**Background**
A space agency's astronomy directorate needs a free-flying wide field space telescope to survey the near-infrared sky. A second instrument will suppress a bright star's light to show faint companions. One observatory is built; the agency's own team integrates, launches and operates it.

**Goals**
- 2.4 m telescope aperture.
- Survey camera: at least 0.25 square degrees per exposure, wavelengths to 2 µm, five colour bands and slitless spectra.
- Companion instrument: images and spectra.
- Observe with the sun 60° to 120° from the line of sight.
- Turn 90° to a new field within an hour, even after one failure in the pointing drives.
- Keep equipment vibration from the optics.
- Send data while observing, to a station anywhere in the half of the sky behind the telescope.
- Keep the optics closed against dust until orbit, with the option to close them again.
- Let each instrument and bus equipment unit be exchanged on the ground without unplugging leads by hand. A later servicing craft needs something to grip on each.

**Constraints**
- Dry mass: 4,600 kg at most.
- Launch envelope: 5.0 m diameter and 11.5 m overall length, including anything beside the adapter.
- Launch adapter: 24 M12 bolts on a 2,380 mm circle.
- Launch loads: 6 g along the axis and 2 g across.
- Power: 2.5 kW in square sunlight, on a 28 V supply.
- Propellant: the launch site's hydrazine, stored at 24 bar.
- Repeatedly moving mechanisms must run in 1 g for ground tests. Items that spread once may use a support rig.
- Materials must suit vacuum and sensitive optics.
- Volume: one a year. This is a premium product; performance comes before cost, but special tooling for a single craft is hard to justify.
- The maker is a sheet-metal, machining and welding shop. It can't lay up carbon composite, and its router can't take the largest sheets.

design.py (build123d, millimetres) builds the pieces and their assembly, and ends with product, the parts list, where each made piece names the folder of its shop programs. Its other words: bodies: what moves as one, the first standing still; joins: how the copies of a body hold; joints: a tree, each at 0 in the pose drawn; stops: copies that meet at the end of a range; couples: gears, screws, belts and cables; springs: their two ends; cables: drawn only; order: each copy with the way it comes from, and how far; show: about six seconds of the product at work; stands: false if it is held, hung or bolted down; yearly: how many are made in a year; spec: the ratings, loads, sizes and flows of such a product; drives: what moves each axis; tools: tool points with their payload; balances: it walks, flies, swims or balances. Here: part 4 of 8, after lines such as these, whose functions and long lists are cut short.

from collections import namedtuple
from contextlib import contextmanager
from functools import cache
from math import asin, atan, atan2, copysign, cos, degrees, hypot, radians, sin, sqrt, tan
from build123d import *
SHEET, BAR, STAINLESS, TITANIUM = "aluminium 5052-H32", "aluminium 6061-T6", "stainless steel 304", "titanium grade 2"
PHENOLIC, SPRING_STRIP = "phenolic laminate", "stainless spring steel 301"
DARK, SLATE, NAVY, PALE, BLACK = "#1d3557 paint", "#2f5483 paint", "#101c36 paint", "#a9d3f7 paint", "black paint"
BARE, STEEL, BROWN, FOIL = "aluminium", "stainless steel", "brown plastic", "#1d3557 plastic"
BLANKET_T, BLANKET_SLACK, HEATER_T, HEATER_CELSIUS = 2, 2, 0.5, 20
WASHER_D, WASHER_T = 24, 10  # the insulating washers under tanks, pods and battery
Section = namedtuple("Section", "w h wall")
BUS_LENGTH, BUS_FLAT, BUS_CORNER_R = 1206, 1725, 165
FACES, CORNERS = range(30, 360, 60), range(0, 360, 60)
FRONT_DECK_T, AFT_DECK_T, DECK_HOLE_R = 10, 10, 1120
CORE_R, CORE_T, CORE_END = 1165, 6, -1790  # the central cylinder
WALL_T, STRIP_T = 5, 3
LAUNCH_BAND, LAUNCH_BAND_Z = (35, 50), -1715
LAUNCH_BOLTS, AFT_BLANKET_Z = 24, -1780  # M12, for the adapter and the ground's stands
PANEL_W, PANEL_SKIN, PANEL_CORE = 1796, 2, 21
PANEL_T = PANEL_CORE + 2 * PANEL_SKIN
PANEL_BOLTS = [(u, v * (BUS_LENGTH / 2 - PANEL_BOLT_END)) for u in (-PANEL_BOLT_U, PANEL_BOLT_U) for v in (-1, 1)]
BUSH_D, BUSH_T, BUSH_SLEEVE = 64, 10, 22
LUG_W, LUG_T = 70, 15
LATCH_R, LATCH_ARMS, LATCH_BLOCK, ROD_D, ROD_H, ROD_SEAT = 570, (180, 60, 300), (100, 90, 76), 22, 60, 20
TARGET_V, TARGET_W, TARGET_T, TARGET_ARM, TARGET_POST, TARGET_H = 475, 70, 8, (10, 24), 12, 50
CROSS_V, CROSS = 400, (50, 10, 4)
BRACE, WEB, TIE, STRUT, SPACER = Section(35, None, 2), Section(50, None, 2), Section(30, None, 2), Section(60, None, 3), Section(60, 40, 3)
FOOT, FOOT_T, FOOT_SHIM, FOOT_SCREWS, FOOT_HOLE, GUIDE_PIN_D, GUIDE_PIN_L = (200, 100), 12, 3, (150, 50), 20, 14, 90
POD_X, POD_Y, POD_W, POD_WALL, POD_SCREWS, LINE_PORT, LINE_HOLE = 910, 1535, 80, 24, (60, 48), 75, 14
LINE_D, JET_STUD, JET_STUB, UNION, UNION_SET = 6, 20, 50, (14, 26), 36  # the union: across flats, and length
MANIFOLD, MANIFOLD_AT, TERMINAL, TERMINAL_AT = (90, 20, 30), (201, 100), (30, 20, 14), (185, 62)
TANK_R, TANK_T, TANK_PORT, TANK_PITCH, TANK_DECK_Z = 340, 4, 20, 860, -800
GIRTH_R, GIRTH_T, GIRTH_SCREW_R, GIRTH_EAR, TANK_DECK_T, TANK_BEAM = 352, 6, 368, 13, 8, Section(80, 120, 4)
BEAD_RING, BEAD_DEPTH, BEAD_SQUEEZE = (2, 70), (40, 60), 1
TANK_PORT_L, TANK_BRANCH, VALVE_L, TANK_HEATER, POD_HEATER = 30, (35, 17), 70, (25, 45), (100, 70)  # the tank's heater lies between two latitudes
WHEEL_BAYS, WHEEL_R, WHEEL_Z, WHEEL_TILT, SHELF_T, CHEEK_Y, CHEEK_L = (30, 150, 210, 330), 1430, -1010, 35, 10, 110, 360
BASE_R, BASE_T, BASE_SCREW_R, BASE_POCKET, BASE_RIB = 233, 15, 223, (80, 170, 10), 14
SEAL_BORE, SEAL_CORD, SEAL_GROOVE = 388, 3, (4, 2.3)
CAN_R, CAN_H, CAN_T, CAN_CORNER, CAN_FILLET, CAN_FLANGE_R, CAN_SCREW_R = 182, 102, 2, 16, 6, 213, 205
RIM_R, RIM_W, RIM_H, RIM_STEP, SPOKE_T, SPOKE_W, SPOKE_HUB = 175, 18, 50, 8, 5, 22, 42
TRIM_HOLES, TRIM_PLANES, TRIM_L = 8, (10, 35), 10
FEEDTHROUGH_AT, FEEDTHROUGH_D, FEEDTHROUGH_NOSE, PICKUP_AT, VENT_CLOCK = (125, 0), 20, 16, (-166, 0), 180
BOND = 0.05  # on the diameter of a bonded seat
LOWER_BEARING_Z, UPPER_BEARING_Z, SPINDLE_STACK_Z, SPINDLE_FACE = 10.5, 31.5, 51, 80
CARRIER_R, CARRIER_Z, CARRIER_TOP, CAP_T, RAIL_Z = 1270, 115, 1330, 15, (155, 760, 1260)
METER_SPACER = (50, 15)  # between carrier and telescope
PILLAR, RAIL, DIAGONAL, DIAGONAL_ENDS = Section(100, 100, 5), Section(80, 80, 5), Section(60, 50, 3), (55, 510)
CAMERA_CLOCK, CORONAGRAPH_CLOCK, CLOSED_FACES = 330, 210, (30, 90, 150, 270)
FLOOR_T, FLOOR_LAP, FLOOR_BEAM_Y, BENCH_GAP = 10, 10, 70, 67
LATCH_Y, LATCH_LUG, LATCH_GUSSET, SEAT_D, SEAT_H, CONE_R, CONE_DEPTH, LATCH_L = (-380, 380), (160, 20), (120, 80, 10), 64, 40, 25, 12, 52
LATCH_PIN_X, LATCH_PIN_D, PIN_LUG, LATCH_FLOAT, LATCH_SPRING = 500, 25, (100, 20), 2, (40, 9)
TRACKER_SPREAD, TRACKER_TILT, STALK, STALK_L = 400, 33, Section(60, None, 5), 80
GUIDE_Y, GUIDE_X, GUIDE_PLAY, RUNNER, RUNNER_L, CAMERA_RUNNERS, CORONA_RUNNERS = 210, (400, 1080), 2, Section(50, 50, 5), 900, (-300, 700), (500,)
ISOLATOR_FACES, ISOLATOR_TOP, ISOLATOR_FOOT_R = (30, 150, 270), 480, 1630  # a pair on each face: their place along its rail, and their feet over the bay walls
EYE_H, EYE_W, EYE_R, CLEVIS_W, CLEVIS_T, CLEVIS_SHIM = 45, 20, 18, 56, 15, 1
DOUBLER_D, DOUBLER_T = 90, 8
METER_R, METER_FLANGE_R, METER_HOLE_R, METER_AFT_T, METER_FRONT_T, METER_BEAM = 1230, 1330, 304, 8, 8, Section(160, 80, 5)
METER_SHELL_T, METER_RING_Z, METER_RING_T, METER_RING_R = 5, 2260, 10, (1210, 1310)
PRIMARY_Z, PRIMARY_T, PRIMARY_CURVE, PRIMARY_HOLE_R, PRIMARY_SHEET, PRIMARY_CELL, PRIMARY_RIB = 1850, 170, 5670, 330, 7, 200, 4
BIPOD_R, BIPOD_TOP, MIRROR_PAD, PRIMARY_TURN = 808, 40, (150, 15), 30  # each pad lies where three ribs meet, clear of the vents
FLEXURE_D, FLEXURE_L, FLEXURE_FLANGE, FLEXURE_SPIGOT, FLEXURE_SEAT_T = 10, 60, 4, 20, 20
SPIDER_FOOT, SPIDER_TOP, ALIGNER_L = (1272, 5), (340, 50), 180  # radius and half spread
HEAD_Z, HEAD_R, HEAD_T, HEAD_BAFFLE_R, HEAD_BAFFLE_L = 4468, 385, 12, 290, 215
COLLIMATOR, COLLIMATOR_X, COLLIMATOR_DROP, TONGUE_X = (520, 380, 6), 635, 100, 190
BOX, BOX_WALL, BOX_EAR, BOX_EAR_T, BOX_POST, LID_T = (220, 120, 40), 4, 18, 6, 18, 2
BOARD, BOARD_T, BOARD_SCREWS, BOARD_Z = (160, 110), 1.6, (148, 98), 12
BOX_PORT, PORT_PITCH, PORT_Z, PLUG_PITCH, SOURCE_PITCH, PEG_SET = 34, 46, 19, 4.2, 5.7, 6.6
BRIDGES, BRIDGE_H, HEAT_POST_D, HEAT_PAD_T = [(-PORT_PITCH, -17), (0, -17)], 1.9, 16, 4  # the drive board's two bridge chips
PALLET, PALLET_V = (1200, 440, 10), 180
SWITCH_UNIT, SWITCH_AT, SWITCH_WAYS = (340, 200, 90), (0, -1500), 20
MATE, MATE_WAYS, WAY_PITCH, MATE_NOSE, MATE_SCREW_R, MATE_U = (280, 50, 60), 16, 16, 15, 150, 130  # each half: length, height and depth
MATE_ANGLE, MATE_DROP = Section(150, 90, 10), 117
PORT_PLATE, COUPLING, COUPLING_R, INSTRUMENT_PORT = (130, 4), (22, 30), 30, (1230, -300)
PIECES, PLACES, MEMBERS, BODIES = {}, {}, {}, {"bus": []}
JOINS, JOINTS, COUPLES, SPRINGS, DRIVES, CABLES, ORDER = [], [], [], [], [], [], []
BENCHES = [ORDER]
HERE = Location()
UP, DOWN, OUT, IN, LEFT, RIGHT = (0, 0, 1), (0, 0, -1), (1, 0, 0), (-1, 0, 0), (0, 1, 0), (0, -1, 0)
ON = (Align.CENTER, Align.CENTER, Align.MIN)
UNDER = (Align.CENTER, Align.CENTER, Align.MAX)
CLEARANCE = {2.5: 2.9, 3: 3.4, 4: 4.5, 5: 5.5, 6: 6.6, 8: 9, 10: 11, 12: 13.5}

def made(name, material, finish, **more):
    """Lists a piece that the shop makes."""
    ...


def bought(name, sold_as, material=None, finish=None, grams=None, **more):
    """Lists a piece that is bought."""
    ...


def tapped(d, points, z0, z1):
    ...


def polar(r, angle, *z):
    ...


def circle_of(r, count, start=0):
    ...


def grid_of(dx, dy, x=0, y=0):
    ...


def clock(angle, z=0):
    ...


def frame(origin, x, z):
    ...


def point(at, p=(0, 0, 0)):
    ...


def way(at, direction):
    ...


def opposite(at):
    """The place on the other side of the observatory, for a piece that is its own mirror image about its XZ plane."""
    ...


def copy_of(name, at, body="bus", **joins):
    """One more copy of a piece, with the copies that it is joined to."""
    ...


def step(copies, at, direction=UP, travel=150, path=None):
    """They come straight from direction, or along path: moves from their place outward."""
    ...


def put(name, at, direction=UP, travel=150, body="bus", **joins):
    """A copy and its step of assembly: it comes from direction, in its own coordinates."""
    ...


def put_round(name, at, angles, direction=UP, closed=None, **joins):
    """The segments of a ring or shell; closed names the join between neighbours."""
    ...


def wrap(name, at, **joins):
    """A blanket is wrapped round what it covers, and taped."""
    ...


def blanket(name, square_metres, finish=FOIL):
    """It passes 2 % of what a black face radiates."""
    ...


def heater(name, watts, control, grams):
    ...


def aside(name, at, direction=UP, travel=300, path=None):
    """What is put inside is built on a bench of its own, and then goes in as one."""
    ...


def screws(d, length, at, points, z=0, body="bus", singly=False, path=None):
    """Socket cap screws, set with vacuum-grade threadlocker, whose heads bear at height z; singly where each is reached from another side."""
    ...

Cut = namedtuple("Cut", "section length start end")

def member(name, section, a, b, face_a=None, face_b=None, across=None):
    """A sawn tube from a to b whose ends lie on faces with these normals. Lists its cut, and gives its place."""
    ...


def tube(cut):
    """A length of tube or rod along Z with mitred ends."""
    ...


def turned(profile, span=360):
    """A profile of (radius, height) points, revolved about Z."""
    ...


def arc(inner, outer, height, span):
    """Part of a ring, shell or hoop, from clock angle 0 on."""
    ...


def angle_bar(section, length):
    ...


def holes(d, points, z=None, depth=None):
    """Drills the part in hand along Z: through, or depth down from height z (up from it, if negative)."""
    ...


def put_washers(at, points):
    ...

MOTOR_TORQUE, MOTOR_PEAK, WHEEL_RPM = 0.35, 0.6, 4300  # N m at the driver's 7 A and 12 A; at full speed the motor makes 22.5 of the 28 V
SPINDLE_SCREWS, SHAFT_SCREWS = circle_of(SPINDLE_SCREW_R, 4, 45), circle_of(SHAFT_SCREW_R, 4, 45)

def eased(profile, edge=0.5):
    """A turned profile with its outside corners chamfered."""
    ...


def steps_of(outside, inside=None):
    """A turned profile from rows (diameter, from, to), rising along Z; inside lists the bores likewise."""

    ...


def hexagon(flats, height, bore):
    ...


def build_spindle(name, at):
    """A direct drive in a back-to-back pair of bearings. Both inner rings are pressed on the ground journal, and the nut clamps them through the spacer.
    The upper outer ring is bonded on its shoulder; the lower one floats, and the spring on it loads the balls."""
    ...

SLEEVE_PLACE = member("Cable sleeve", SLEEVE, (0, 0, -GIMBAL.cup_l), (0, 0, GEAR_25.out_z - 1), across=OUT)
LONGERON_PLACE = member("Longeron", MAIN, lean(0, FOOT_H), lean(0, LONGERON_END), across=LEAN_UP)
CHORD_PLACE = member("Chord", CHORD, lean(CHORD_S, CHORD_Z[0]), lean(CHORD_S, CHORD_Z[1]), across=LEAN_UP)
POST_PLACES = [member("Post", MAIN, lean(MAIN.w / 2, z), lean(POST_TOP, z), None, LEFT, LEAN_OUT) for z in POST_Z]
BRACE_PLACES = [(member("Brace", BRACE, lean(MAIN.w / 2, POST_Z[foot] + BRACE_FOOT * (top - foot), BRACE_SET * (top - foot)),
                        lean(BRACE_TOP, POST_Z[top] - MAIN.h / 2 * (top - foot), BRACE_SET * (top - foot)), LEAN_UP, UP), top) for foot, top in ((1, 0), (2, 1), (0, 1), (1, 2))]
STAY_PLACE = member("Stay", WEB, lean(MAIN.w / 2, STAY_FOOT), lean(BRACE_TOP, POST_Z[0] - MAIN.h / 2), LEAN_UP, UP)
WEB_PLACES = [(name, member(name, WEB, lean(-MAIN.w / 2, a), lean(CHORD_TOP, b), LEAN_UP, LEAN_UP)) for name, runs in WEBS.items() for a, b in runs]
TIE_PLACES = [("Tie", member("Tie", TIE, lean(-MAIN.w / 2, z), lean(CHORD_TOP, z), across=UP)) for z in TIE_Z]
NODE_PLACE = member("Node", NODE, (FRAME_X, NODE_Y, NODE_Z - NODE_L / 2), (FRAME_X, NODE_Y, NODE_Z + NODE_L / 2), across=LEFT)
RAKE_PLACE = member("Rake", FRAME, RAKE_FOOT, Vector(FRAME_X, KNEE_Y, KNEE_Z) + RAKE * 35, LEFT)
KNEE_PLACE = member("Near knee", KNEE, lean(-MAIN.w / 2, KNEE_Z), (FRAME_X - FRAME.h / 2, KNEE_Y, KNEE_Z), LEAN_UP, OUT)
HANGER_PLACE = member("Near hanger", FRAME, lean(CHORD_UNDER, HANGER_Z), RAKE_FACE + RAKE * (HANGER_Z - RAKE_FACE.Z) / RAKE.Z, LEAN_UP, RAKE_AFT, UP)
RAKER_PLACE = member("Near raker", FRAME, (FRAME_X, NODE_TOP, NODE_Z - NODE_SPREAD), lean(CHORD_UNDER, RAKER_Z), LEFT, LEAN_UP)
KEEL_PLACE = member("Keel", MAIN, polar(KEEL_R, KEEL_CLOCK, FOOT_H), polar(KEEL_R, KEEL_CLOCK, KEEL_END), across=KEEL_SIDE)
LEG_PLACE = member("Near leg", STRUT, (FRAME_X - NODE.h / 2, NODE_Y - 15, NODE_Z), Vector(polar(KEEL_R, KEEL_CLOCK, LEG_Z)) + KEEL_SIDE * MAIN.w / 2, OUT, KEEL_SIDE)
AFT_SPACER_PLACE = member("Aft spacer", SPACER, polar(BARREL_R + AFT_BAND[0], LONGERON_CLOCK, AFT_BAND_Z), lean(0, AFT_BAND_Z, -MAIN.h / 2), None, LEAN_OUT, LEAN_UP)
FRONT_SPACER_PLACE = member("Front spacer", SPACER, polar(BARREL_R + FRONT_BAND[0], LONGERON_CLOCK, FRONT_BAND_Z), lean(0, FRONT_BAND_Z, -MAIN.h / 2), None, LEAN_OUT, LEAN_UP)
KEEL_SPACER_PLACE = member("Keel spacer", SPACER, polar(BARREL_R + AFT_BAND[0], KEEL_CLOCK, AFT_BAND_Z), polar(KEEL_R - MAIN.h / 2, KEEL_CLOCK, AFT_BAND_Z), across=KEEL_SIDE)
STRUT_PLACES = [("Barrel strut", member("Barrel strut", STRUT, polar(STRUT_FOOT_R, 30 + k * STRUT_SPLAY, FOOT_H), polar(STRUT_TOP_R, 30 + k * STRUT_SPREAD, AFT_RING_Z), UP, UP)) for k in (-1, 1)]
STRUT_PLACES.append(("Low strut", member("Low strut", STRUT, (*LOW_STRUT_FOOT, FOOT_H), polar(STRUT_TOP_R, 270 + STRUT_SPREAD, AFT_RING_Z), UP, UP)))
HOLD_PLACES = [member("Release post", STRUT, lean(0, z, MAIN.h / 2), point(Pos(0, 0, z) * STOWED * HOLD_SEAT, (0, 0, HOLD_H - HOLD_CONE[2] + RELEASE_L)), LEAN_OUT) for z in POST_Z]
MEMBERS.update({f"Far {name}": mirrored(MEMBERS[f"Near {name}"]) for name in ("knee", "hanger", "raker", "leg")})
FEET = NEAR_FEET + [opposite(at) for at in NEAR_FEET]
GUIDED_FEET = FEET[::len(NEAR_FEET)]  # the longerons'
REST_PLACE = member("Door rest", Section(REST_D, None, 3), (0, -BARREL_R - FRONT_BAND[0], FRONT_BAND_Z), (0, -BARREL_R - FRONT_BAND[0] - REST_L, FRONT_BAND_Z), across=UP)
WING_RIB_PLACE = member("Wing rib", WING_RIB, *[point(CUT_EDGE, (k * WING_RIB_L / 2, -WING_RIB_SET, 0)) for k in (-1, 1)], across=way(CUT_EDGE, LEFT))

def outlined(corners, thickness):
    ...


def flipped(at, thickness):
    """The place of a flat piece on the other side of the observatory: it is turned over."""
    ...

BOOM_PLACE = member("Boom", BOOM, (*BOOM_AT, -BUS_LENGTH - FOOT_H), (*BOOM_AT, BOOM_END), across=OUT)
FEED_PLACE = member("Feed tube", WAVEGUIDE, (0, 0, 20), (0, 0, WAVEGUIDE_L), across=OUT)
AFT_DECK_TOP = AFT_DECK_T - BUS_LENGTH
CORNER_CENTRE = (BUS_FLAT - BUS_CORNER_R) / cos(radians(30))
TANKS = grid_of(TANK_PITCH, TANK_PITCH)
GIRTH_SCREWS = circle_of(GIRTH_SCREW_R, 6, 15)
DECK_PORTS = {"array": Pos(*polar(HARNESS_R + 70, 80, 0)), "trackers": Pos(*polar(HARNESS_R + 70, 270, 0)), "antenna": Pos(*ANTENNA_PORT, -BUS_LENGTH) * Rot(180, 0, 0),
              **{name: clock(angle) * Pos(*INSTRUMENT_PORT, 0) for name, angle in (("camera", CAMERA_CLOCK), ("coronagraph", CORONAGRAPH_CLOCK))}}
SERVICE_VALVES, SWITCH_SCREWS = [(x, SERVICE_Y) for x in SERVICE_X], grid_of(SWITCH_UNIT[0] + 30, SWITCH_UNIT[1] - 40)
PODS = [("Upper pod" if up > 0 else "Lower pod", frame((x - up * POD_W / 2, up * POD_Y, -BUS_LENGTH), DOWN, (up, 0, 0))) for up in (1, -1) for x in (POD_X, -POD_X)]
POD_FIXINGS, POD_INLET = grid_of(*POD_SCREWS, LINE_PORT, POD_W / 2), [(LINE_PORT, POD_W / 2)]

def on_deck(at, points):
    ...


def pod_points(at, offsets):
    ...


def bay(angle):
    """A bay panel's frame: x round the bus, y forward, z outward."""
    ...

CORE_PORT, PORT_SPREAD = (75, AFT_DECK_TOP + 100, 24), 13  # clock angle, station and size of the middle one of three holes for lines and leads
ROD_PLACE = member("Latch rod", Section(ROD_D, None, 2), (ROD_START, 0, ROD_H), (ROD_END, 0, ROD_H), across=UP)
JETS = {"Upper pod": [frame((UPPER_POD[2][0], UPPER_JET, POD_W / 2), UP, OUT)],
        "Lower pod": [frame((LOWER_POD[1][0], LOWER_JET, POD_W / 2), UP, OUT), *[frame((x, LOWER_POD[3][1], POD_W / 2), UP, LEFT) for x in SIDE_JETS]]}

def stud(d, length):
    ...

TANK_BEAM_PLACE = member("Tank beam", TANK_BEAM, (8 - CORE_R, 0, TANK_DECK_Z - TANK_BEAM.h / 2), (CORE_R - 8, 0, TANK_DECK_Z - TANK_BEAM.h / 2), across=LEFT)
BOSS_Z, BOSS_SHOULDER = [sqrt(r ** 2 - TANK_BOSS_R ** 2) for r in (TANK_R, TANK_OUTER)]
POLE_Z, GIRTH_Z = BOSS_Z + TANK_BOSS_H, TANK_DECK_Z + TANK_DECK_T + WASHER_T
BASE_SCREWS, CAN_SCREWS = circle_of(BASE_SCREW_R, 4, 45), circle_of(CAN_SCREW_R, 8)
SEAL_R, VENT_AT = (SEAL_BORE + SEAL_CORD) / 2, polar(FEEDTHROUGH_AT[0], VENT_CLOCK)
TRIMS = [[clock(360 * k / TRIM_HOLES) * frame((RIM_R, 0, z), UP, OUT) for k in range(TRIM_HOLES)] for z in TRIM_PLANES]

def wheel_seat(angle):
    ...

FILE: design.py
@bought("Vent filter", "sintered stainless vent plug M12, 10 um", "stainless steel", STEEL, 12, threads=stud(12, 10))
def make_vent_filter():
    """Lets the air out on the way up, so that the can bears no pressure; with the seal it keeps dust from the bearings."""
    return turned(steps_of([(12, -10, 0), (18, 0, 6)], [(7, -10, 3), (0, 3, 6)]))


@bought("Speed pickup", "reflective optical speed sensor 3.3 V", "aluminium", "black plastic", 15)
def make_speed_pickup():
    return turned(steps_of([(20, 0, 4), (12, 4, SPINDLE_FACE + SPOKE_T - RIM_H - 2)]))


def build_wheel(name, seat):
    """The rotor is balanced on its own bearings to 8 g mm, by the number and depth of the trim screws in two planes."""
    at = seat * Pos(0, 0, BASE_T)
    rim_at = at * Pos(0, 0, SPINDLE_FACE + SPOKE_T - RIM_H)
    with aside(name.capitalize(), seat, path=[(0, 0, 30), polar(600, 0, 600 * tan(radians(WHEEL_TILT)))]):
        base = put("Wheel base", at)
        put("Feedthrough", at * Pos(*FEEDTHROUGH_AT, 0), UP, 40)
        put("Vent filter", at * Pos(*VENT_AT, 0), UP, 40)
        put("Speed pickup", at * Pos(*PICKUP_AT, 0), UP, 40, glue=base)
        motor = build_spindle(name, at)
        with aside(f"{name} flywheel", at):
            rim = put("Flywheel rim", rim_at, body=name)
            put("Flywheel spokes", at * Pos(0, 0, SPINDLE_FACE), body=name, weld=rim)
        screws(5, 14, at, SHAFT_SCREWS, SPINDLE_FACE + SPOKE_T, name)
        for plane in TRIMS:
            for hole in plane[::TRIM_HOLES // 2]:
                put("Trim screw", rim_at * hole * Pos(0, 0, -2), UP, 20, name, glue=rim)
        put("Wheel seal", at * Pos(0, 0, SEAL_CORD / 2 - SEAL_GROOVE[1]))
        put("Wheel can", at)
        screws(4, 10, at, CAN_SCREWS, CAN_T)
    screws(6, 25, at, BASE_SCREWS)
    DRIVES.append({"joint": name, "by": motor, "rated": MOTOR_TORQUE, "peak": MOTOR_PEAK, "speed": WHEEL_RPM * 6})


def build_tank(name, at):
    """The last two seams, at the girth, are electron beam welds, 40 from the rubber."""
    def half(side, place):
        with aside(f"{name} {side} half", place):
            dome = put("Tank dome", place, weld=girth)
            port = put("Tank port", place * Pos(0, 0, POLE_Z), weld=put("Tank boss", place * Pos(0, 0, BOSS_Z), weld=dome))
            if side == "aft":
                put("Latch valve", place * Pos(0, 0, POLE_Z + TANK_PORT_L), weld=port)
        return dome

    aft, front = at * Rot(180, 0, 0), at * Pos(0, 0, GIRTH_T)
    put_washers(at * Pos(0, 0, -WASHER_T), GIRTH_SCREWS)
    with aside(name, at, UP, 1300):
        girth = put("Tank girth", at)
        lower = half("aft", aft)
        diaphragm = copy_of("Diaphragm", at)
        BENCHES[-1].append({"put": [diaphragm], "in_place": "opened"})
        put("Bead ring", at * Pos(0, 0, GIRTH_T - BEAD_RING[1]), UP, 100, weld=girth, crimp=diaphragm)
        half("front", front)
        wrap("Tank jacket", aft, glue=put("Tank heater", aft, UP, 350, glue=lower))
        wrap("Tank jacket", front, glue=girth)
    screws(6, 25, at, GIRTH_SCREWS, GIRTH_T)

def build_bus():
    """Gives the halves of the two decks, and the corner strips."""
    shells = put_round("Cylinder shell", clock(0, CORE_END), (15, 135, 255), closed="weld")
    shell_at = lambda angle: shells[(angle - 15) % 360 // 120]
    for name, z in (("Launch flange", CORE_END), ("Launch band", LAUNCH_BAND_Z)):
        halves = [put(name, clock(angle, z), LEFT, weld=shell_at(angle + 90)) for angle in (0, 180)]
        JOINS.append([*halves, "weld"])
    tank_decks = put_round("Tank deck", clock(0, TANK_DECK_Z), (0, 180))
    JOINS.extend([half, shell_at(angle), "weld"] for half, angle in zip(tank_decks, (90, 270)))
    put("Tank beam", TANK_BEAM_PLACE, (0, -1, 0), 900, weld=tank_decks)
    aft = [put(f"{half} aft deck", Pos(0, 0, -BUS_LENGTH), direction, weld=shell_at(angle)) for half, direction, angle in (("Upper", LEFT, 90), ("Lower", RIGHT, 270))]
    walls = [put("Bay wall", clock(angle) * frame((CORE_R, WALL_T / 2, AFT_DECK_TOP), OUT, RIGHT), OUT, weld=[shell_at(angle), aft[angle > 180]]) for angle in CORNERS]
    front = [put(f"{half} front deck", Pos(0, 0, -FRONT_DECK_T), weld=[shell_at(angle), *others]) for half, angle, others in (("Upper", 90, walls[:4]), ("Lower", 270, walls[3:] + walls[:1]))]
    JOINS.extend([[*aft, "weld"], [*front, "weld"]])
    strips = [put("Corner strip", clock(angle, -BUS_LENGTH) * Pos(CORNER_CENTRE, 0, 0) * clock(-30), polar(1, 30, 0), weld=[wall, front[angle > 180]]) for angle, wall in zip(CORNERS, walls)]
    for angle in FACES:
        for u, v in PANEL_BOLTS:
            put("Panel lug", bay(angle) * Pos(u, v, -LUG_T) * clock(0 if v > 0 else 180), weld=(front if v > 0 else aft)[angle > 180])
    for angle in WHEEL_BAYS:
        cheeks = [put("Wheel cheek", clock(angle) * frame((0, y + SHELF_T / 2, 0), OUT, RIGHT), OUT, 500, weld=aft[angle > 180]) for y in (-CHEEK_Y, CHEEK_Y)]
        put("Wheel shelf", wheel_seat(angle) * Pos(0, 0, -SHELF_T), polar(1, 0, tan(radians(WHEEL_TILT))), 600, weld=cheeks)
    for angle in FACES:
        put("Connector angle", bay_mate(angle) * MATE_ANGLE_AT, OUT, 60, weld=front[angle > 180])
    for angle in FACES:
        put_mate_socket(bay_mate(angle))
    for angle in FACES[1::2]:
        for k in (-1, 0, 1):
            put("Line grommet", clock(angle + k * PORT_SPREAD) * frame((CORE_R, 0, CORE_PORT[1]), UP, OUT), UP, 20)
    for name, at in DECK_PORTS.items():
        put("Connector plate", at, UP, 50, glue=(aft if name == "antenna" else front)[at.position.Y < 0])
    underside = Pos(0, 0, -BUS_LENGTH) * Rot(180, 0, 0)
    for name, at in PODS:
        put_washers(underside, [(x, -y) for x, y in pod_points(at, POD_FIXINGS)])
        block, floor = put(name, at, OUT), at * Pos(0, 0, POD_W / 4)
        for x, y in pod_points(at, POD_FIXINGS):  # each through the open bay that it stands in
            opening = bay(FACES[int(degrees(atan2(y, x)) // 60)])
            screws(8, 35, Pos(0, 0, AFT_DECK_TOP), [(x, y)], path=[(0, 0, 300), way(opening, OUT) * -copysign(250, way(opening, OUT).dot(Vector(x, y))), way(opening, UP) * 500])
        for jet in JETS[name]:
            thruster = put("Thruster", at * jet, UP, JET_STUB + 10)
            step([copy_of("Line union", at * jet * Pos(0, 0, -UNION_SET - UNION[1]), crimp=thruster)], at * jet, path=[(0, 0, UNION_SET - JET_STUB - 2), (POD_W, 0, 0)])
        fittings = {"Pod heater": POD_HEATER, "Pod terminal": TERMINAL_AT, **({"Pod manifold": MANIFOLD_AT} if JETS[name][1:] else {})}
        step([copy_of(fitting, floor * Pos(*place, 0), glue=block) for fitting, place in fittings.items()], floor, UP, POD_W)
        wrap(f"{name} blanket", at, glue=block)
    step([copy_of("Service valve", underside * Pos(x, -y, 0)) for x, y in SERVICE_VALVES], underside, UP, 60)
    switch = Pos(*SWITCH_AT, AFT_DECK_TOP)
    put("Switch unit", switch, RIGHT, 500)
    screws(6, 16, switch, SWITCH_SCREWS, 8)
    for k, (x, y) in enumerate(TANKS):
        build_tank(f"Tank {k + 1}", Pos(x, y, GIRTH_Z))
    put("Tank blanket", Pos(0, 0, AFT_BLANKET_Z), DOWN, 500, glue=shells)
    for at in GUIDED_FEET:
        put("Guide pin", at, UP, 30, glue=front[0])
    for at in FEET:
        put("Foot shim", at, UP, GUIDE_PIN_L + 10)
    return front, aft, strips


def build_bay(angle, unit):
    """A module: honeycomb panel, equipment inside, grapple and servicing fittings outside. Four bolts hold it, and draw its connector home."""
    at = bay(angle)
    face = at * Pos(0, 0, PANEL_T)
    with aside(f"Module {angle}", at, UP, 400):
        core = put("Bay core", at * Pos(0, 0, PANEL_SKIN))
        inner, outer = put("Bay skin", at, DOWN, glue=core), put("Bay skin", face * Pos(0, 0, -PANEL_SKIN), glue=core)
        step([copy_of("Panel bush", face * Pos(u, v, 0), glue=outer) for u, v in PANEL_BOLTS], face)
        base = put("Grapple base", face, glue=outer)
        head = put("Grapple head", face, glue=base)
        for arm in LATCH_ARMS:
            rod = put("Latch rod", face * clock(arm) * ROD_PLACE, glue=head)  # rods and blocks are fixed, and work no latch
            put("Rod boss", face * clock(arm) * ROD_PLACE, UP, LATCH_R, glue=rod)
            put("Latch block", face * clock(arm) * Pos(LATCH_R, 0, 0), OUT, glue=[outer, rod])
        step([copy_of("Docking target", face * Pos(0, v, 0), glue=outer) for v in (-TARGET_V, TARGET_V)], face)
        step([copy_of("Target cross", face * Pos(0, v, 0), glue=outer) for v in (-CROSS_V, CROSS_V)], face)
        wrap("Bay blanket", face, glue=outer)
        put("Mate plug", bay_mate(angle), glue=inner)
        inside = pallet_of(angle)
        put("Power pallet" if angle == POWER_BAY else "Pallet", inside * Pos(0, 0, -PALLET[2]), glue=inner)
        if angle == POWER_BAY:
            for k, place in enumerate(POWER_BOXES):
                build_box(f"Power box {k + 1}", inside * Pos(*place, 0), "Power board")
        else:
            build_box(f"Bay {angle} box", inside * Pos(*PALLET_BOX, 0))
        if unit == "Battery":
            put_battery(unit_of(angle))
        else:
            put_unit(unit, unit_of(angle))
    screws(10, 50, face, PANEL_BOLTS, BUSH_T)


# ---------------------------------------------------------------- electronics
PALLET_BOX, PALLET_UNIT, POWER_BAY, POWER_BOXES = (-330, 0), (250, 0), 90, [(-190, 0), (-460, 0)]
BOX_SCREWS, LID_SCREWS, UNIT_SCREWS = grid_of(BOX[0] + BOX_EAR, BOX[1] - 40), grid_of(BOX[0] - BOX_POST, BOX[1] - BOX_POST), grid_of(440, 240)
UNIT_H = {"Flight computer": 200, "Array regulator": 210, "Transmitter": 150, "Gyro unit": 120, "Battery": 230, "Recorder": 190, "Readout unit": 180}
BOX_PORTS = [frame((n * PORT_PITCH, k * BOX[1] / 2, PORT_Z), OUT, (0, k, 0)) for k in (1, -1) for n in (-1, 0, 1)]


def pallet_of(angle):
    return bay(angle) * Pos(0, PALLET_V, -PALLET[2]) * Rot(0, 180, 0)


def unit_of(angle):
    return pallet_of(angle) * Pos(*PALLET_UNIT, WASHER_T * (BAY_UNITS[angle] == "Battery"))


def pallet(boxes):
    with BuildPart() as part:
        with BuildSketch():
            RectangleRounded(*PALLET[:2], 30)
        extrude(amount=PALLET[2])
        holes(5, [p for place in boxes for p in on_deck(Pos(*place, 0), BOX_SCREWS)])
        holes(6, on_deck(Pos(*PALLET_UNIT, 0), UNIT_SCREWS))
    return part.part


@made("Pallet", BAR, BARE)
def make_pallet():
    return pallet([PALLET_BOX])


@made("Power pallet", BAR, BARE)
def make_power_pallet():
    return pallet(POWER_BOXES)


@made("Box tray", BAR, "gold")
def make_box_tray():
    """Each of the board's six sockets stands in a window of the wall, so that a finished lead plugs in with the lid on."""
    length, width, height = BOX
    with BuildPart() as part:
        with BuildSketch():
            RectangleRounded(length + 2 * BOX_EAR, width, 6)
        extrude(amount=BOX_EAR_T)
        with BuildSketch():
            RectangleRounded(length, width, 6)
        extrude(amount=height)
        for floor, corner in ((BOARD_Z, (2 * BOX_POST, 2 * BOX_POST)), (BOX_WALL, (length - BOARD_SCREWS[0] + 12, width - BOARD_SCREWS[1] + 14))):
            with BuildSketch(Plane.XY.offset(floor)) as room:
                Rectangle(length - 2 * BOX_WALL, width - 2 * BOX_WALL)
                with Locations(*grid_of(length, width)):
                    Rectangle(*corner, mode=Mode.SUBTRACT)  # the lid's posts, and the board's ledges
                fillet(room.vertices(), 6.5)
            extrude(amount=height, mode=Mode.SUBTRACT)
        with Locations(*[(k * PORT_PITCH, 0, BOARD_Z) for k in (-1, 0, 1)]):
            Box(BOX_PORT, width, height, align=ON, mode=Mode.SUBTRACT)
        holes(3, grid_of(*BOARD_SCREWS), BOARD_Z, 9)
        holes(4, LID_SCREWS, height, 11)
        holes(CLEARANCE[5], BOX_SCREWS)
    return part.part


@made("Box lid", SHEET, "gold")
def make_box_lid():
    with BuildPart() as part:
        with BuildSketch():
            RectangleRounded(*BOX[:2], 6)
        extrude(amount=LID_T)
        holes(CLEARANCE[4], LID_SCREWS)
    return part.part


HEAT_PAD_Z = BOARD_Z + BOARD_T + BRIDGE_H
HEAT_POST = steps_of([(HEAT_POST_D, HEAT_PAD_Z + HEAT_PAD_T, BOX[2])])


@made("Heat post", BAR, BARE)
def make_heat_post():
    return turned(HEAT_POST)  # takes a bridge chip's heat to the lid


@bought("Heat pad", "soft thermal gap pad 15 x 4, self-adhesive", "silicone", "blue rubber", 2)
def make_heat_pad():
    return arc(0, HEAT_POST_D / 2 - 0.5, HEAT_PAD_T, 360)


def bare_board(peg_spans):
    with BuildPart() as part:
        Box(*BOARD, BOARD_T, align=ON)
        holes(3.2, grid_of(*BOARD_SCREWS))
        for port, span in zip(BOX_PORTS, peg_spans):  # pegs of the Mini-Fit Plus and Mega-Fit sockets
            holes(3, [(port.position.X + k * span / 2, port.position.Y / BOX[1] * (BOARD[1] - 2 * PEG_SET)) for k in (-1, 1)])
    return part.part


@made("Drive board", "FR4", "green")
def make_drive_board():
    return bare_board([pitches * PLUG_PITCH for pitches in (4, 4, 4, 5, 5, 3)])


@made("Power board", "FR4", "green")
def make_power_board():
    return bare_board([4 * PLUG_PITCH] * 4 + [4 * SOURCE_PITCH] * 2)


def build_box(name, at, board="Drive board"):
    with aside(name, at, UP, 100):
        put("Box tray", at)
        put(board, at * Pos(0, 0, BOARD_Z))
        screws(3, 8, at, grid_of(*BOARD_SCREWS), BOARD_Z + BOARD_T)
        with aside(f"{name} lid", at, UP, 60):
            lid = put("Box lid", at * Pos(0, 0, BOX[2]))
            for x, y in BRIDGES if board == "Drive board" else []:
                put("Heat pad", at * Pos(x, y, HEAT_PAD_Z), DOWN, 20, glue=put("Heat post", at * Pos(x, y, 0), DOWN, 20, glue=lid))
        screws(4, 10, at, LID_SCREWS, BOX[2] + LID_T)
    screws(5, 14, at, BOX_SCREWS, BOX_EAR_T)


def avionics(height, ribs):
    """A bought unit's case with its foot flange, ribs and connector."""
    with BuildPart() as part:
        Box(470, 280, 8, align=ON)
        Box(400, 280, height, align=ON)
        with Locations((0, 0, height)), GridLocations(400 / ribs, 1, ribs, 1):
            Box(8, 280, 8, align=ON)
        with Locations(Plane.YZ.offset(-200)), Locations((0, height / 2)):
            Cylinder(16, 18, align=UNDER)
        holes(CLEARANCE[6], UNIT_SCREWS)
    return part.part


@bought("Battery", "lithium-ion battery 28 V 160 Ah with protection, thermistors, disconnect and three outlets fused at 70 A", "aluminium", BLACK, 48000)
def make_battery():
    return avionics(UNIT_H["Battery"], 8)


@bought("Flight computer", "flight computer with watchdog, enable line driver and valve drivers, 28 V 60 W", "aluminium", BLACK, 22000)
def make_flight_computer():
    return avionics(UNIT_H["Flight computer"], 10)


@bought("Recorder", "solid-state recorder with three gigabit inputs and one output, 28 V 80 W", "aluminium", BLACK, 24000)
def make_recorder():
    return avionics(UNIT_H["Recorder"], 12)


@bought("Transmitter", "Ka-band modulator and S-band transponder, 28 V 50 W, with an outlet limited to 5 A for the feed amplifier", "aluminium", BLACK, 18000)
def make_transmitter():
    return avionics(UNIT_H["Transmitter"], 6)


@bought("Gyro unit", "inertial reference unit, four gyros, 28 V 45 W", "aluminium", BLACK, 12000)
def make_gyro_unit():
    return avionics(UNIT_H["Gyro unit"], 4)


@bought("Array regulator", "solar array regulator and charger, 28 V 2.5 kW, with three outlets limited to 45 A", "aluminium", BLACK, 28000)
def make_array_regulator():
    return avionics(UNIT_H["Array regulator"], 14)


def put_unit(name, at):
    put(name, at, UP, 100)
    screws(6, 16, at, UNIT_SCREWS, 8)


BATTERY_HEATER = frame((-200, -80, UNIT_H["Battery"] / 2), LEFT, IN)


@heater("Battery heater", 30, "thermostat", 30)
def make_battery_heater():
    with BuildPart() as part:
        Box(90, 180, HEATER_T, align=ON)
        Cylinder(8, 6, align=ON)
    return part.part


@blanket("Battery blanket", 0.65, "#c98a1e plastic")
def make_battery_blanket():
    """All round the case; with its washers the battery loses 11 W."""
    with BuildPart() as part:
        for grow, mode in ((BLANKET_T, Mode.ADD), (0, Mode.SUBTRACT)):
            with Locations((0, 0, -grow)):
                Box(470 + 2 * grow, 280 + 2 * grow, UNIT_H["Battery"] + 8 + 2 * grow, align=ON, mode=mode)
        holes(WASHER_D + 2, UNIT_SCREWS, 0, BLANKET_T)
        with Locations(BATTERY_HEATER * Pos(0, 0, 35)):
            Cylinder(6, 4 * BLANKET_T, mode=Mode.SUBTRACT)
        with Locations(frame((-235, 0, UNIT_H["Battery"] / 2), LEFT, IN)):
            Cylinder(20, 4 * BLANKET_T, mode=Mode.SUBTRACT)
    return part.part


def put_battery(at):
    put_washers(at * Pos(0, 0, -WASHER_T), UNIT_SCREWS)
    case = put("Battery", at, UP, 100)
    screws(6, 25, at, UNIT_SCREWS, 8)
    put("Battery heater", at * BATTERY_HEATER, UP, 20, glue=case)
    wrap("Battery blanket", at, glue=case)


@bought("Switch unit", "heater and release switch unit, 28 V 40 A, with two inlets, an RS-485 command socket, an arming relay and 17 outlets, each behind its own latching current limiter of 2 to 12 A", "aluminium", BLACK, 6000)
def make_switch_unit():
    length, width, height = SWITCH_UNIT
    with BuildPart() as part:
        Box(length + 60, width, 8, align=ON)
        Box(*SWITCH_UNIT, align=ON)
        with Locations((0, 0, height)), GridLocations(WAY_PITCH, 1, SWITCH_WAYS, 1):
            Cylinder(7, 10, align=ON)
        holes(CLEARANCE[6], SWITCH_SCREWS)
    return part.part


# A module or an instrument plugs itself in as it comes home. One half is bonded by its back at z = 0; the other is screwed to an angle, and floats. The leads leave both toward -y
BLIND_MATE = "blind-mate rack connector, {} half, with 16 inserts for power to 80 A, signal, gigabit and coaxial contacts"
MATE_SCREWS, MATE_ANGLE_L = [(-MATE_SCREW_R, 0), (MATE_SCREW_R, 0)], 2 * MATE_SCREW_R + 30
MATE_ANGLE_AT = frame((MATE_ANGLE_L / 2, MATE_DROP, 2 * MATE[2]), RIGHT, IN)


def bay_mate(angle):
    return bay(angle) * Pos(MATE_U, BUS_LENGTH / 2 - FRONT_DECK_T - MATE_DROP, 0) * Rot(0, 180, 0)


@bought("Mate plug", BLIND_MATE.format("fixed"), "aluminium", "gold", 900)
def make_mate_plug():
    length, height, depth = MATE
    with BuildPart() as part:
        Box(*MATE, align=ON)
        with Locations((0, 0, depth)):
            Box(length - 16, height - 16, MATE_NOSE, align=ON)
        chamfer(part.faces().sort_by(Axis.Z)[-1].edges(), 4)  # leads it in
    return part.part


@bought("Mate socket", BLIND_MATE.format("floating") + ", 2 mm of float every way", "aluminium", "gold", 900)
def make_mate_socket():
    length, height, depth = MATE
    with BuildPart() as part:
        with Locations((0, 0, 2 * depth)):
            Box(length, height, depth - 1, align=UNDER)
            Box(2 * MATE_SCREW_R + 20, height, 6, align=UNDER)
        with Locations((0, 0, depth)):
            Box(length - 15.6, height - 15.6, MATE_NOSE + 1, align=ON, mode=Mode.SUBTRACT)
        holes(CLEARANCE[5], MATE_SCREWS)
    return part.part


@made("Connector angle", BAR, BARE)
def make_connector_angle():
    with BuildPart() as part:
        add(angle_bar(MATE_ANGLE, MATE_ANGLE_L))
        with Locations(*[MATE_ANGLE_AT.inverse() * Pos(x, y, 2 * MATE[2]) for x, y in MATE_SCREWS]):
            Cylinder(2.5, MATE_ANGLE.wall, align=ON, mode=Mode.SUBTRACT)
    return part.part


def put_mate_socket(at):
    put("Mate socket", at, DOWN, 40)
    screws(5, 16, at * Pos(0, 0, 2 * MATE[2]) * Rot(180, 0, 0), MATE_SCREWS, 6)


COUPLINGS = [(0, 0), *circle_of(COUPLING_R, 6)]


@bought("Connector plate", "bulkhead plate with seven keyed bayonet couplings, for power to 80 A, signal, gigabit and coaxial plugs", "aluminium", DARK, 500)
def make_connector_plate():
    """It closes a deck's port. What is built on the bus ends in a plug, which a hand sets here from outside."""
    with BuildPart() as part:
        Cylinder(PORT_PLATE[0] / 2, PORT_PLATE[1], align=ON)
        with Locations(*COUPLINGS):
            Cylinder(COUPLING[0] / 2, 2 * COUPLING[1])
    return part.part


BAY_UNITS = {30: "Flight computer", 90: "Array regulator", 150: "Transmitter", 210: "Gyro unit", 270: "Battery", 330: "Recorder"}


# ---------------------------------------------------------------- instrument carrier on its six isolators
RAIL_FLAT = CARRIER_R * cos(radians(30)) + PILLAR.w / 2 * sin(radians(30))
RAIL_HALF = CARRIER_R * sin(radians(30)) - PILLAR.w / 2 * cos(radians(30))
FLOOR_Z, CAP_Z = RAIL_Z[0] + RAIL.h / 2, CARRIER_TOP - METER_SPACER[1] - CAP_T
INSTRUMENT_Z = FLOOR_Z + FLOOR_T + BENCH_GAP
CAMERA, CORONAGRAPH = clock(CAMERA_CLOCK, INSTRUMENT_Z), clock(CORONAGRAPH_CLOCK, INSTRUMENT_Z)
PILLAR_PLACE = member("Pillar", PILLAR, (CARRIER_R, 0, CARRIER_Z), (CARRIER_R, 0, CAP_Z), across=OUT)
RAIL_PLACE = member("Rail", RAIL, (RAIL_FLAT, -RAIL_HALF, 0), (RAIL_FLAT, RAIL_HALF, 0), polar(1, 60, 0), polar(1, 120, 0), OUT)
JOIST_PLACE = member("Joist", RAIL, (0, RAIL.w / 2 - RAIL_FLAT, RAIL_Z[0]), (0, RAIL_FLAT - RAIL.w / 2, RAIL_Z[0]), across=UP)
FLOOR_BEAM_PLACE = clock(CAMERA_CLOCK) * member("Floor beam", RAIL, ((RAIL.w / 2 - FLOOR_BEAM_Y / 2) / cos(radians(30)), FLOOR_BEAM_Y, RAIL_Z[0]),
                                                (RAIL_FLAT - RAIL.w / 2, FLOOR_BEAM_Y, RAIL_Z[0]), polar(1, 30, 0), None, LEFT)
DIAGONAL_PLACES = {name: [member(name, DIAGONAL, (RAIL_FLAT, k * DIAGONAL_ENDS[0], low + RAIL.h / 2), (RAIL_FLAT, k * DIAGONAL_ENDS[1], high - RAIL.h / 2), UP, UP) for k in (-1, 1)]
                   for name, low, high in (("Aft diagonal", *RAIL_Z[:2]), ("Front diagonal", *RAIL_Z[1:]))}
TRACKER_SEATS = [clock(270) * frame((RAIL_FLAT + RAIL.w / 2, k * TRACKER_SPREAD, RAIL_Z[1]), LEFT, OUT) * clock(turn) for k, turn in ((-1, 150), (0, 270), (1, 30))]
STALK_PLACES = [member("Tracker stalk", STALK, at.position, point(at * Rot(0, TRACKER_TILT, 0), (0, 0, STALK_L)), way(at, UP)) for at in TRACKER_SEATS]
TRACKERS = [at * Pos(0, 0, STALK_L) for at in STALK_PLACES]  # each looks 56 degrees away from the other two, between the struts
LOW_EYE_Z, TOP_EYE_Z = DOUBLER_T + EYE_H, RAIL_Z[1] - RAIL.h / 2 - EYE_H
ISOLATOR_L = (Vector(RAIL_FLAT, ISOLATOR_TOP, TOP_EYE_Z) - Vector(polar(ISOLATOR_FOOT_R, 30, LOW_EYE_Z))).length
LATCHES = [frame((RAIL_FLAT + RAIL.w / 2, y, RAIL_Z[0] - INSTRUMENT_Z), LEFT, OUT) for y in LATCH_Y]  # on the rail's outer face, in an instrument's frame
INSTRUMENT_MATE = frame((RAIL_FLAT + RAIL.w / 2, 0, -MATE_DROP), LEFT, OUT)
LATCH_BORE = 12 + 2 * LATCH_FLOAT
LATCH_DROP, SEAT_FLOOR = INSTRUMENT_Z - RAIL_Z[0], SEAT_H - CONE_DEPTH
LATCH_SEAT = eased([(0, 0), (SEAT_D / 2, 0), (SEAT_D / 2, SEAT_H), (CONE_R, SEAT_H), (CONE_R - CONE_DEPTH, SEAT_FLOOR), (0, SEAT_FLOOR)])
LATCH_CONE = eased([(0, SEAT_FLOOR + 2), (CONE_R - CONE_DEPTH + 2, SEAT_FLOOR + 2), (CONE_R + 2, SEAT_H + 2), (SEAT_D / 2, SEAT_H + 2), (SEAT_D / 2, LATCH_L), (0, LATCH_L)])
PIN_AXIS, PIN_R = frame((LATCH_PIN_X, 0, -BENCH_GAP / 2), LEFT, OUT), (LATCH_PIN_D - BOND) / 2
LATCH_PIN = eased([(0, -2 * PIN_LUG[1]), (PIN_R - 5, -2 * PIN_LUG[1]), (PIN_R, -PIN_LUG[1]), (PIN_R, GUIDE_PLAY + PIN_LUG[1]), (PIN_R + 4, GUIDE_PLAY + PIN_LUG[1]), (PIN_R + 4, GUIDE_PLAY + PIN_LUG[1] + 4), (0, GUIDE_PLAY + PIN_LUG[1] + 4)])
GUIDE_PLACES = [member("Guide rail", SPACER, *[(x, k * GUIDE_Y, SPACER.w / 2 - BENCH_GAP) for x in GUIDE_X], None, polar(1, k * 30, 0), (0, 0, k)) for k in (1, -1)]  # the mitre leads the runner in
RUNNER_Y = GUIDE_Y + SPACER.h / 2 + GUIDE_PLAY + RUNNER.wall


def isolator_ends():
    """For each isolator: its face, its two eyes, and the direction of its pins."""
    for face in ISOLATOR_FACES:
        for k in (1, -1):
            low, high = Vector(polar(ISOLATOR_FOOT_R, face + 30 * k, LOW_EYE_Z)), point(clock(face), (RAIL_FLAT, k * ISOLATOR_TOP, TOP_EYE_Z))
            yield face, low, high, (high - low).cross(Vector(UP)).normalized() * -k


@made("Pillar", BAR, DARK)
def make_pillar():
    return tube(MEMBERS["Pillar"])


@made("Rail", BAR, DARK)
def make_rail():
    return tube(MEMBERS["Rail"])


@made("Joist", BAR, DARK)
def make_joist():
    return tube(MEMBERS["Joist"])


@made("Floor beam", BAR, DARK)
def make_floor_beam():
    return tube(MEMBERS["Floor beam"])


@made("Aft diagonal", BAR, DARK)
def make_aft_diagonal():
    return tube(MEMBERS["Aft diagonal"])


@made("Front diagonal", BAR, DARK)
def make_front_diagonal():
    return tube(MEMBERS["Front diagonal"])


@made("Pillar cap", BAR, "gold")
def make_pillar_cap():
    with BuildPart() as part:
        with BuildSketch():
            RectangleRounded(PILLAR.w, PILLAR.h, 6)
        extrude(amount=CAP_T)
        holes(12, [(0, 0)])
    return part.part


@made("Telescope spacer", PHENOLIC, BROWN)
def make_telescope_spacer():
    return arc(CLEARANCE[12] / 2, METER_SPACER[0] / 2, METER_SPACER[1], 360)  # with their bolts the six pass 0.6 W a kelvin


@made("Carrier floor", BAR, DARK)
def make_carrier_floor():
    with BuildPart() as part:
        with BuildSketch():
            RegularPolygon(RAIL_FLAT - RAIL.w / 2 + FLOOR_LAP, 6, major_radius=False)
            RegularPolygon(CARRIER_R - PILLAR.w / 2 - 12, 6, major_radius=False, rotation=30, mode=Mode.INTERSECT)
            Rectangle(CARRIER_R, 2 * CARRIER_R, align=(Align.MIN, Align.CENTER), mode=Mode.INTERSECT)
        extrude(amount=FLOOR_T)
        holes(320, [*on_deck(CAMERA, [(820, 0)]), (270, -720), (270, 220), (720, 250), (330, 730)])
    return part.part


@made("Clevis doubler", BAR, DARK)
def make_clevis_doubler():
    with BuildPart() as part:
        Cylinder(DOUBLER_D / 2, DOUBLER_T, align=ON)
    return part.part

@made("Clevis lug", BAR, DARK)
def make_clevis_lug():
    with BuildPart() as part:
        with BuildSketch():
            Circle(EYE_R + 2)
            Polygon((-EYE_R - 2, 0), (-CLEVIS_W / 2, -EYE_H), (CLEVIS_W / 2, -EYE_H), (EYE_R + 2, 0), align=None)
        extrude(amount=CLEVIS_T)
        holes(12.5, [(0, 0)])
    return part.part


@bought("Isolator", "spring and viscous damper strut with spherical eyes", "titanium", "#5f8fc8 paint", 6500)
def make_isolator():
    with BuildPart() as part:
        add(turned([(0, 12), (9, 12), (9, 45), (30, 70), (30, 110), (40, 120), (40, 340), (25, 360), (25, ISOLATOR_L - 70), (9, ISOLATOR_L - 45), (9, ISOLATOR_L - 12), (0, ISOLATOR_L - 12)]))
        with Locations(Plane.YZ), Locations((0, 0), (0, ISOLATOR_L)):
            Cylinder(EYE_R, EYE_W)
            Cylinder(6.05, EYE_W, mode=Mode.SUBTRACT)
    return part.part


@bought("Clevis nut", "all-metal self-locking nut ISO 7042 M12", "stainless steel", STEEL, 17, threads=tapped(12, [(0, 0)], 0, 12))
def make_clevis_nut():
    return hexagon(18, 12, 12)


@bought("Clevis shim", "laminated shim washer 12.5 x 30 x 1, peeled to fit", "stainless steel", STEEL, 5)
def make_clevis_shim():
    return arc(6.25, 15, CLEVIS_SHIM, 360)


@made("Latch seat", BAR, DARK)
def make_latch_seat():
    with BuildPart() as part:
        add(turned(LATCH_SEAT))
        holes(12, [(0, 0)])
    return part.part


def groove_block(flank):
    with BuildPart() as part:
        with BuildSketch():
            RectangleRounded(SEAT_D, SEAT_D, 6)
        extrude(amount=SEAT_H)
        with BuildSketch(Plane.YZ):
            floor = CONE_R - CONE_DEPTH
            Polygon((-floor, SEAT_FLOOR), (floor, SEAT_FLOOR), (floor + flank, SEAT_H), (-floor - flank, SEAT_H), align=None)
        extrude(amount=SEAT_D, both=True, mode=Mode.SUBTRACT)
        holes(12, [(0, 0)])
    return part.part


@made("Latch groove", BAR, DARK)
def make_latch_groove():
    return groove_block(CONE_DEPTH)  # it points at the other seat, and its cone slides in it on dry film: 1.2 as the camera cools, of 2 that the bolt leaves


@bought("Latch spring", "disc spring pack 40 x 12.3 on a dry-film slide washer, 10.5 high when free, 15 kN at 9", "stainless spring steel", STEEL, 60)
def make_latch_spring():
    return arc(6.15, LATCH_SPRING[0] / 2, LATCH_SPRING[1], 360)


@made("Latch cone", TITANIUM, "titanium")
def make_latch_cone():
    with BuildPart() as part:
        add(turned(LATCH_CONE))
        holes(LATCH_BORE, [(0, 0)])
    return part.part


def eye_plate(width, thickness, height, head, bore):
    """A lug with its bore on Z, and its foot at y = height."""
    with BuildPart() as part:
        with BuildSketch() as outline:
            Polygon((-head, -head), (head, -head), (width / 2, height - 10), (width / 2, height), (-width / 2, height), (-width / 2, height - 10), align=None)
            fillet(outline.vertices().group_by(Axis.Y)[0], head / 2)
        extrude(amount=thickness)
        holes(bore, [(0, 0)])
    return part.part


@made("Latch lug", BAR, BARE)
def make_latch_lug():
    return eye_plate(*LATCH_LUG, LATCH_DROP, SEAT_D / 2 + 5, LATCH_BORE)


@made("Latch gusset", BAR, BARE)
def make_latch_gusset():
    length, height, thickness = LATCH_GUSSET
    return outlined([(0, 0), (0, -height), (10, -height), (length, -10), (length, 0)], thickness)


@made("Pin lug", BAR, BARE)
def make_pin_lug():
    return eye_plate(*PIN_LUG, BENCH_GAP / 2, LATCH_PIN_D, LATCH_PIN_D)


@made("Pin guide", BAR, BARE)
def make_pin_guide():
    """Its slot holds the instrument's pin in height alone."""
    with BuildPart() as part:
        add(make_pin_lug())
        with BuildSketch():
            SlotCenterToCenter(2 * LATCH_FLOAT, LATCH_PIN_D)
        extrude(amount=PIN_LUG[1], mode=Mode.SUBTRACT)
    return part.part


@made("Latch pin", "stainless steel 303", STEEL)
def make_latch_pin():
    return turned(LATCH_PIN)


@made("Guide rail", BAR, BARE)
def make_guide_rail():
    return tube(MEMBERS["Guide rail"])


@made("Runner", BAR, "gold")
def make_runner():
    return angle_bar(RUNNER, RUNNER_L)


@made("Tracker stalk", BAR, DARK)
def make_tracker_stalk():
    return tube(MEMBERS["Tracker stalk"])


@bought("Star tracker", "star tracker with baffle, 28 V 10 W", "aluminium", BLACK, 3200)
def make_star_tracker():
    with BuildPart() as part:
        Box(110, 70, 80, align=ON)
        add(turned([(0, 80), (30, 80), (58, 195), (55, 195), (28, 90), (0, 90)]))
    return part.part


def put_clevis(eye, pin, rise, host):
    at = frame(eye, Vector(0, 0, rise).cross(pin), pin)
    for z in (EYE_W / 2 + CLEVIS_SHIM, -EYE_W / 2 - CLEVIS_T):
        step([copy_of("Clevis lug", at * Pos(0, 0, z), weld=host)], at, LEFT, 60, [(0, 2 * EYE_H, 0), way(at.inverse(), (eye.X, eye.Y, 0)) * 600] if rise < 0 else None)


def build_carrier(front_deck):
    for angle, low, high, pin in isolator_ends():
        put_clevis(low, pin, 1, put("Clevis doubler", Pos(low.X, low.Y, 0), UP, 60, weld=front_deck[low.Y < 0]))
    with aside("Carrier", HERE):
        pillars, rails = [put("Pillar", PILLAR_PLACE)], {}
        for face in FACES:
            rails[face, RAIL_Z[0]] = put("Rail", clock(face, RAIL_Z[0]) * RAIL_PLACE, OUT, weld=pillars[-1])
            if len(pillars) < 6:
                pillars.append(put("Pillar", clock(face + 30) * PILLAR_PLACE, OUT))
            JOINS.append([rails[face, RAIL_Z[0]], pillars[(face + 30) // 60 % 6], "weld"])
        joist = put("Joist", JOIST_PLACE, OUT, weld=[rails[face, RAIL_Z[0]] for face in (90, 270)])
        for at, beam, direction, instrument, faces in ((Pos(0, 0, FLOOR_Z), FLOOR_BEAM_PLACE, UP, CAMERA, (30, 330)), (flipped(Pos(0, 0, FLOOR_Z), FLOOR_T), opposite(FLOOR_BEAM_PLACE), DOWN, CORONAGRAPH, (150, 210))):
            under = put("Floor beam", beam, LEFT, weld=[joist, rails[faces[1], RAIL_Z[0]]])
            floor = put("Carrier floor", at, direction, CARRIER_TOP, weld=[joist, under, *[rails[face, RAIL_Z[0]] for face in faces]])
            step([copy_of(name, instrument * place, weld=rails[faces[1], RAIL_Z[0]]) for name, place in zip(("Latch seat", "Latch groove"), LATCHES)], instrument, OUT)
            step([copy_of("Guide rail", instrument * place, glue=floor) for place in GUIDE_PLACES], HERE)
            put("Pin guide", instrument * PIN_AXIS * Pos(0, 0, -PIN_LUG[1]) * clock(180), RIGHT, glue=floor)
        for face in FACES:
            for z in RAIL_Z[1:] if face in CLOSED_FACES else RAIL_Z[2:]:
                rails[face, z] = put("Rail", clock(face, z) * RAIL_PLACE, OUT, weld=[pillars[face // 60], pillars[(face // 60 + 1) % 6]])
        for angle, low, high, pin in isolator_ends():
            put_clevis(high, pin, -1, rails[angle, RAIL_Z[1]])
        for name, faces, levels in (("Aft diagonal", [90], RAIL_Z[:2]), ("Front diagonal", CLOSED_FACES, RAIL_Z[1:])):
            for face in faces:
                for at in DIAGONAL_PLACES[name]:
                    put(name, clock(face) * at, way(at.inverse(), OUT), weld=[rails[face, z] for z in levels])
        caps = [put("Pillar cap", clock(angle, CAP_Z) * Pos(CARRIER_R, 0, 0), weld=pillars[angle // 60]) for angle in CORNERS]
        for at, stalk in zip(TRACKERS, [put("Tracker stalk", at, weld=rails[270, RAIL_Z[1]]) for at in STALK_PLACES]):
            put("Star tracker", at, glue=stalk)
        step([copy_of("Telescope spacer", clock(angle, CAP_Z + CAP_T) * Pos(CARRIER_R, 0, 0), glue=cap) for angle, cap in zip(CORNERS, caps)], HERE)
        for instrument, face in ((CAMERA, CAMERA_CLOCK), (CORONAGRAPH, CORONAGRAPH_CLOCK)):
            put("Mate plug", instrument * INSTRUMENT_MATE, glue=rails[face, RAIL_Z[0]])
        for angle, low, high, pin in isolator_ends():
            put("Isolator", frame(low, pin, high - low), DOWN, 80)
            pin_eye(high, pin)
    for angle, low, high, pin in isolator_ends():
        pin_eye(low, pin)


def pin_eye(eye, pin):
    at = frame(eye, UP, pin)
    outward = (0, 600 if way(at, LEFT).dot(eye) > 0 else -600, 0)
    put("Clevis shim", at * Pos(0, 0, EYE_W / 2), (0, copysign(1, outward[1]), 0), 60)
    screws(12, 65, at, [(0, 0)], EYE_W / 2 + CLEVIS_SHIM + CLEVIS_T, path=[(0, 0, 70), outward] if eye.Z > RAIL_Z[0] else None)
    step([copy_of("Clevis nut", at * Rot(180, 0, 0) * Pos(0, 0, EYE_W / 2 + CLEVIS_T))], at, DOWN, 25, [(0, 0, -20), outward] if eye.Z > RAIL_Z[0] else None)


def put_latch_fittings(instrument, host, runners):
    """The lugs are welded on; two cones and a pin are then bonded in a jig taken from the welded carrier. They hold three, two and one freedoms, so that the instrument shrinks freely.
    The runners ride on the carrier's rails until these take over."""
    lugs = []
    for place in LATCHES:
        face = instrument * place * Pos(0, 0, LATCH_L)
        lugs.append(put("Latch lug", face, RIGHT, weld=host))
        step([copy_of("Latch gusset", face * frame((k * SEAT_D / 2 + LATCH_GUSSET[2] * (1 + k) / 2, LATCH_DROP, LATCH_LUG[1]), UP, IN), weld=[host, lugs[-1]]) for k in (-1, 1)], instrument, DOWN)
    put("Connector angle", instrument * INSTRUMENT_MATE * MATE_ANGLE_AT, OUT, 60, weld=host)
    put("Latch pin", instrument * PIN_AXIS, UP, 80, glue=put("Pin lug", instrument * PIN_AXIS * Pos(0, 0, GUIDE_PLAY), RIGHT, weld=host))
    step([copy_of("Latch cone", instrument * place, glue=lug) for place, lug in zip(LATCHES, lugs)], instrument, IN, 40)
    step([copy_of("Runner", instrument * frame((x, k * RUNNER_Y, 0), leg, OUT), glue=host) for x in runners for k, leg in ((1, RIGHT), (-1, DOWN))], instrument, DOWN)
    put_mate_socket(instrument * INSTRUMENT_MATE)


def latch(instrument):
    """Two sprung bolts, which a straight driver reaches from outside under the radiator, draw the cones into their seats, and the connector home."""
    for place in LATCHES:
        put("Latch spring", instrument * place * Pos(0, 0, LATCH_L + LATCH_LUG[1]), UP, 30)
        screws(12, 80, instrument * place, [(0, 0)], LATCH_L + LATCH_LUG[1] + LATCH_SPRING[1])


SLIDE_IN = [(2000, 0, 0)]


# ---------------------------------------------------------------- telescope
METER_BEAM_Z = CARRIER_TOP + METER_AFT_T
METER_TOP = METER_BEAM_Z + METER_BEAM.w + METER_FRONT_T
METER_BEAM_PLACE = member("Metering beam", METER_BEAM, (METER_HOLE_R + 30, 0, METER_BEAM_Z + METER_BEAM.w / 2), (METER_R - 15, 0, METER_BEAM_Z + METER_BEAM.w / 2), across=UP)
CROSS_BEAM_END = [sqrt(METER_R ** 2 - (BIPOD_R + k * METER_BEAM.h / 2) ** 2) for k in (1, -1)]  # where its two sides meet the shell
CROSS_BEAM_PLACE = member("Cross beam", METER_BEAM, (BIPOD_R, METER_BEAM.h / 2, METER_BEAM_Z + METER_BEAM.w / 2), (BIPOD_R, sum(CROSS_BEAM_END) / 2, METER_BEAM_Z + METER_BEAM.w / 2),
                          None, (CROSS_BEAM_END[1] - CROSS_BEAM_END[0], METER_BEAM.h, 0), UP)
CROSS_BEAM_PLACES = [CROSS_BEAM_PLACE, Pos(0, 0, 2 * METER_BEAM_Z + METER_BEAM.w) * Rot(180, 0, 0) * CROSS_BEAM_PLACE]
SPIDER_ENDS = [(Vector(polar(SPIDER_FOOT[0], k * SPIDER_FOOT[1], METER_RING_Z + METER_RING_T)), Vector(polar(SPIDER_TOP[0], k * SPIDER_TOP[1], HEAD_Z))) for k in (-1, 1)]
STRUT_LEAN = (SPIDER_ENDS[0][1] - SPIDER_ENDS[0][0]).get_angle(Vector(UP))  # the bipods lean as the spider does, and share its fittings
PAD_Z, FLEXURE_END = PRIMARY_Z - MIRROR_PAD[1], FLEXURE_L + FLEXURE_FLANGE
BIPOD_ENDS = [(Vector(BIPOD_R, k * (BIPOD_TOP + (PAD_Z - METER_TOP) * tan(radians(STRUT_LEAN))), METER_TOP), Vector(BIPOD_R, k * BIPOD_TOP, PAD_Z)) for k in (-1, 1)]
BIPOD_PLACES = [member("Mirror bipod", WEB, a + (b - a).normalized() * FLEXURE_END, b - (b - a).normalized() * FLEXURE_END, across=UP) for a, b in BIPOD_ENDS]
SPIDER_PLACES = [member("Spider strut", WEB, a + (b - a).normalized() * ALIGNER_L, b - (b - a).normalized() * FLEXURE_END, across=UP) for a, b in SPIDER_ENDS]
FLEXURE = steps_of([(FLEXURE_D, 3, FLEXURE_L), (WEB.w, FLEXURE_L, FLEXURE_END), (WEB.w - 2 * WEB.wall - 0.4, FLEXURE_END, FLEXURE_END + FLEXURE_SPIGOT)])
MEMBERS["Flexure seat"] = Cut(Section(WEB.w, None, None), FLEXURE_SEAT_T, (round(-STRUT_LEAN, 3), 0), (0, 0))
COLLIMATOR_AT, COLLIMATOR_POSTS = clock(CORONAGRAPH_CLOCK, CARRIER_TOP - COLLIMATOR_DROP), grid_of(260, 330, COLLIMATOR_X)
COLLIMATOR_POST_PLACE = member("Collimator post", BRACE, (0, 0, 0), (0, 0, COLLIMATOR_DROP), across=OUT)
FOCUS_MOTOR = "vacuum-rated three-phase stepper motor 42 x 80 with 10 to 1 gearhead, absolute encoder, lead screw Tr8 x 2 and nut, 28 V 1 A"
FOCUS_SCREWS, NUT_SCREWS, HEAD_HOLES = grid_of(31, 31), circle_of(8, 4), circle_of(200, 6, 30)
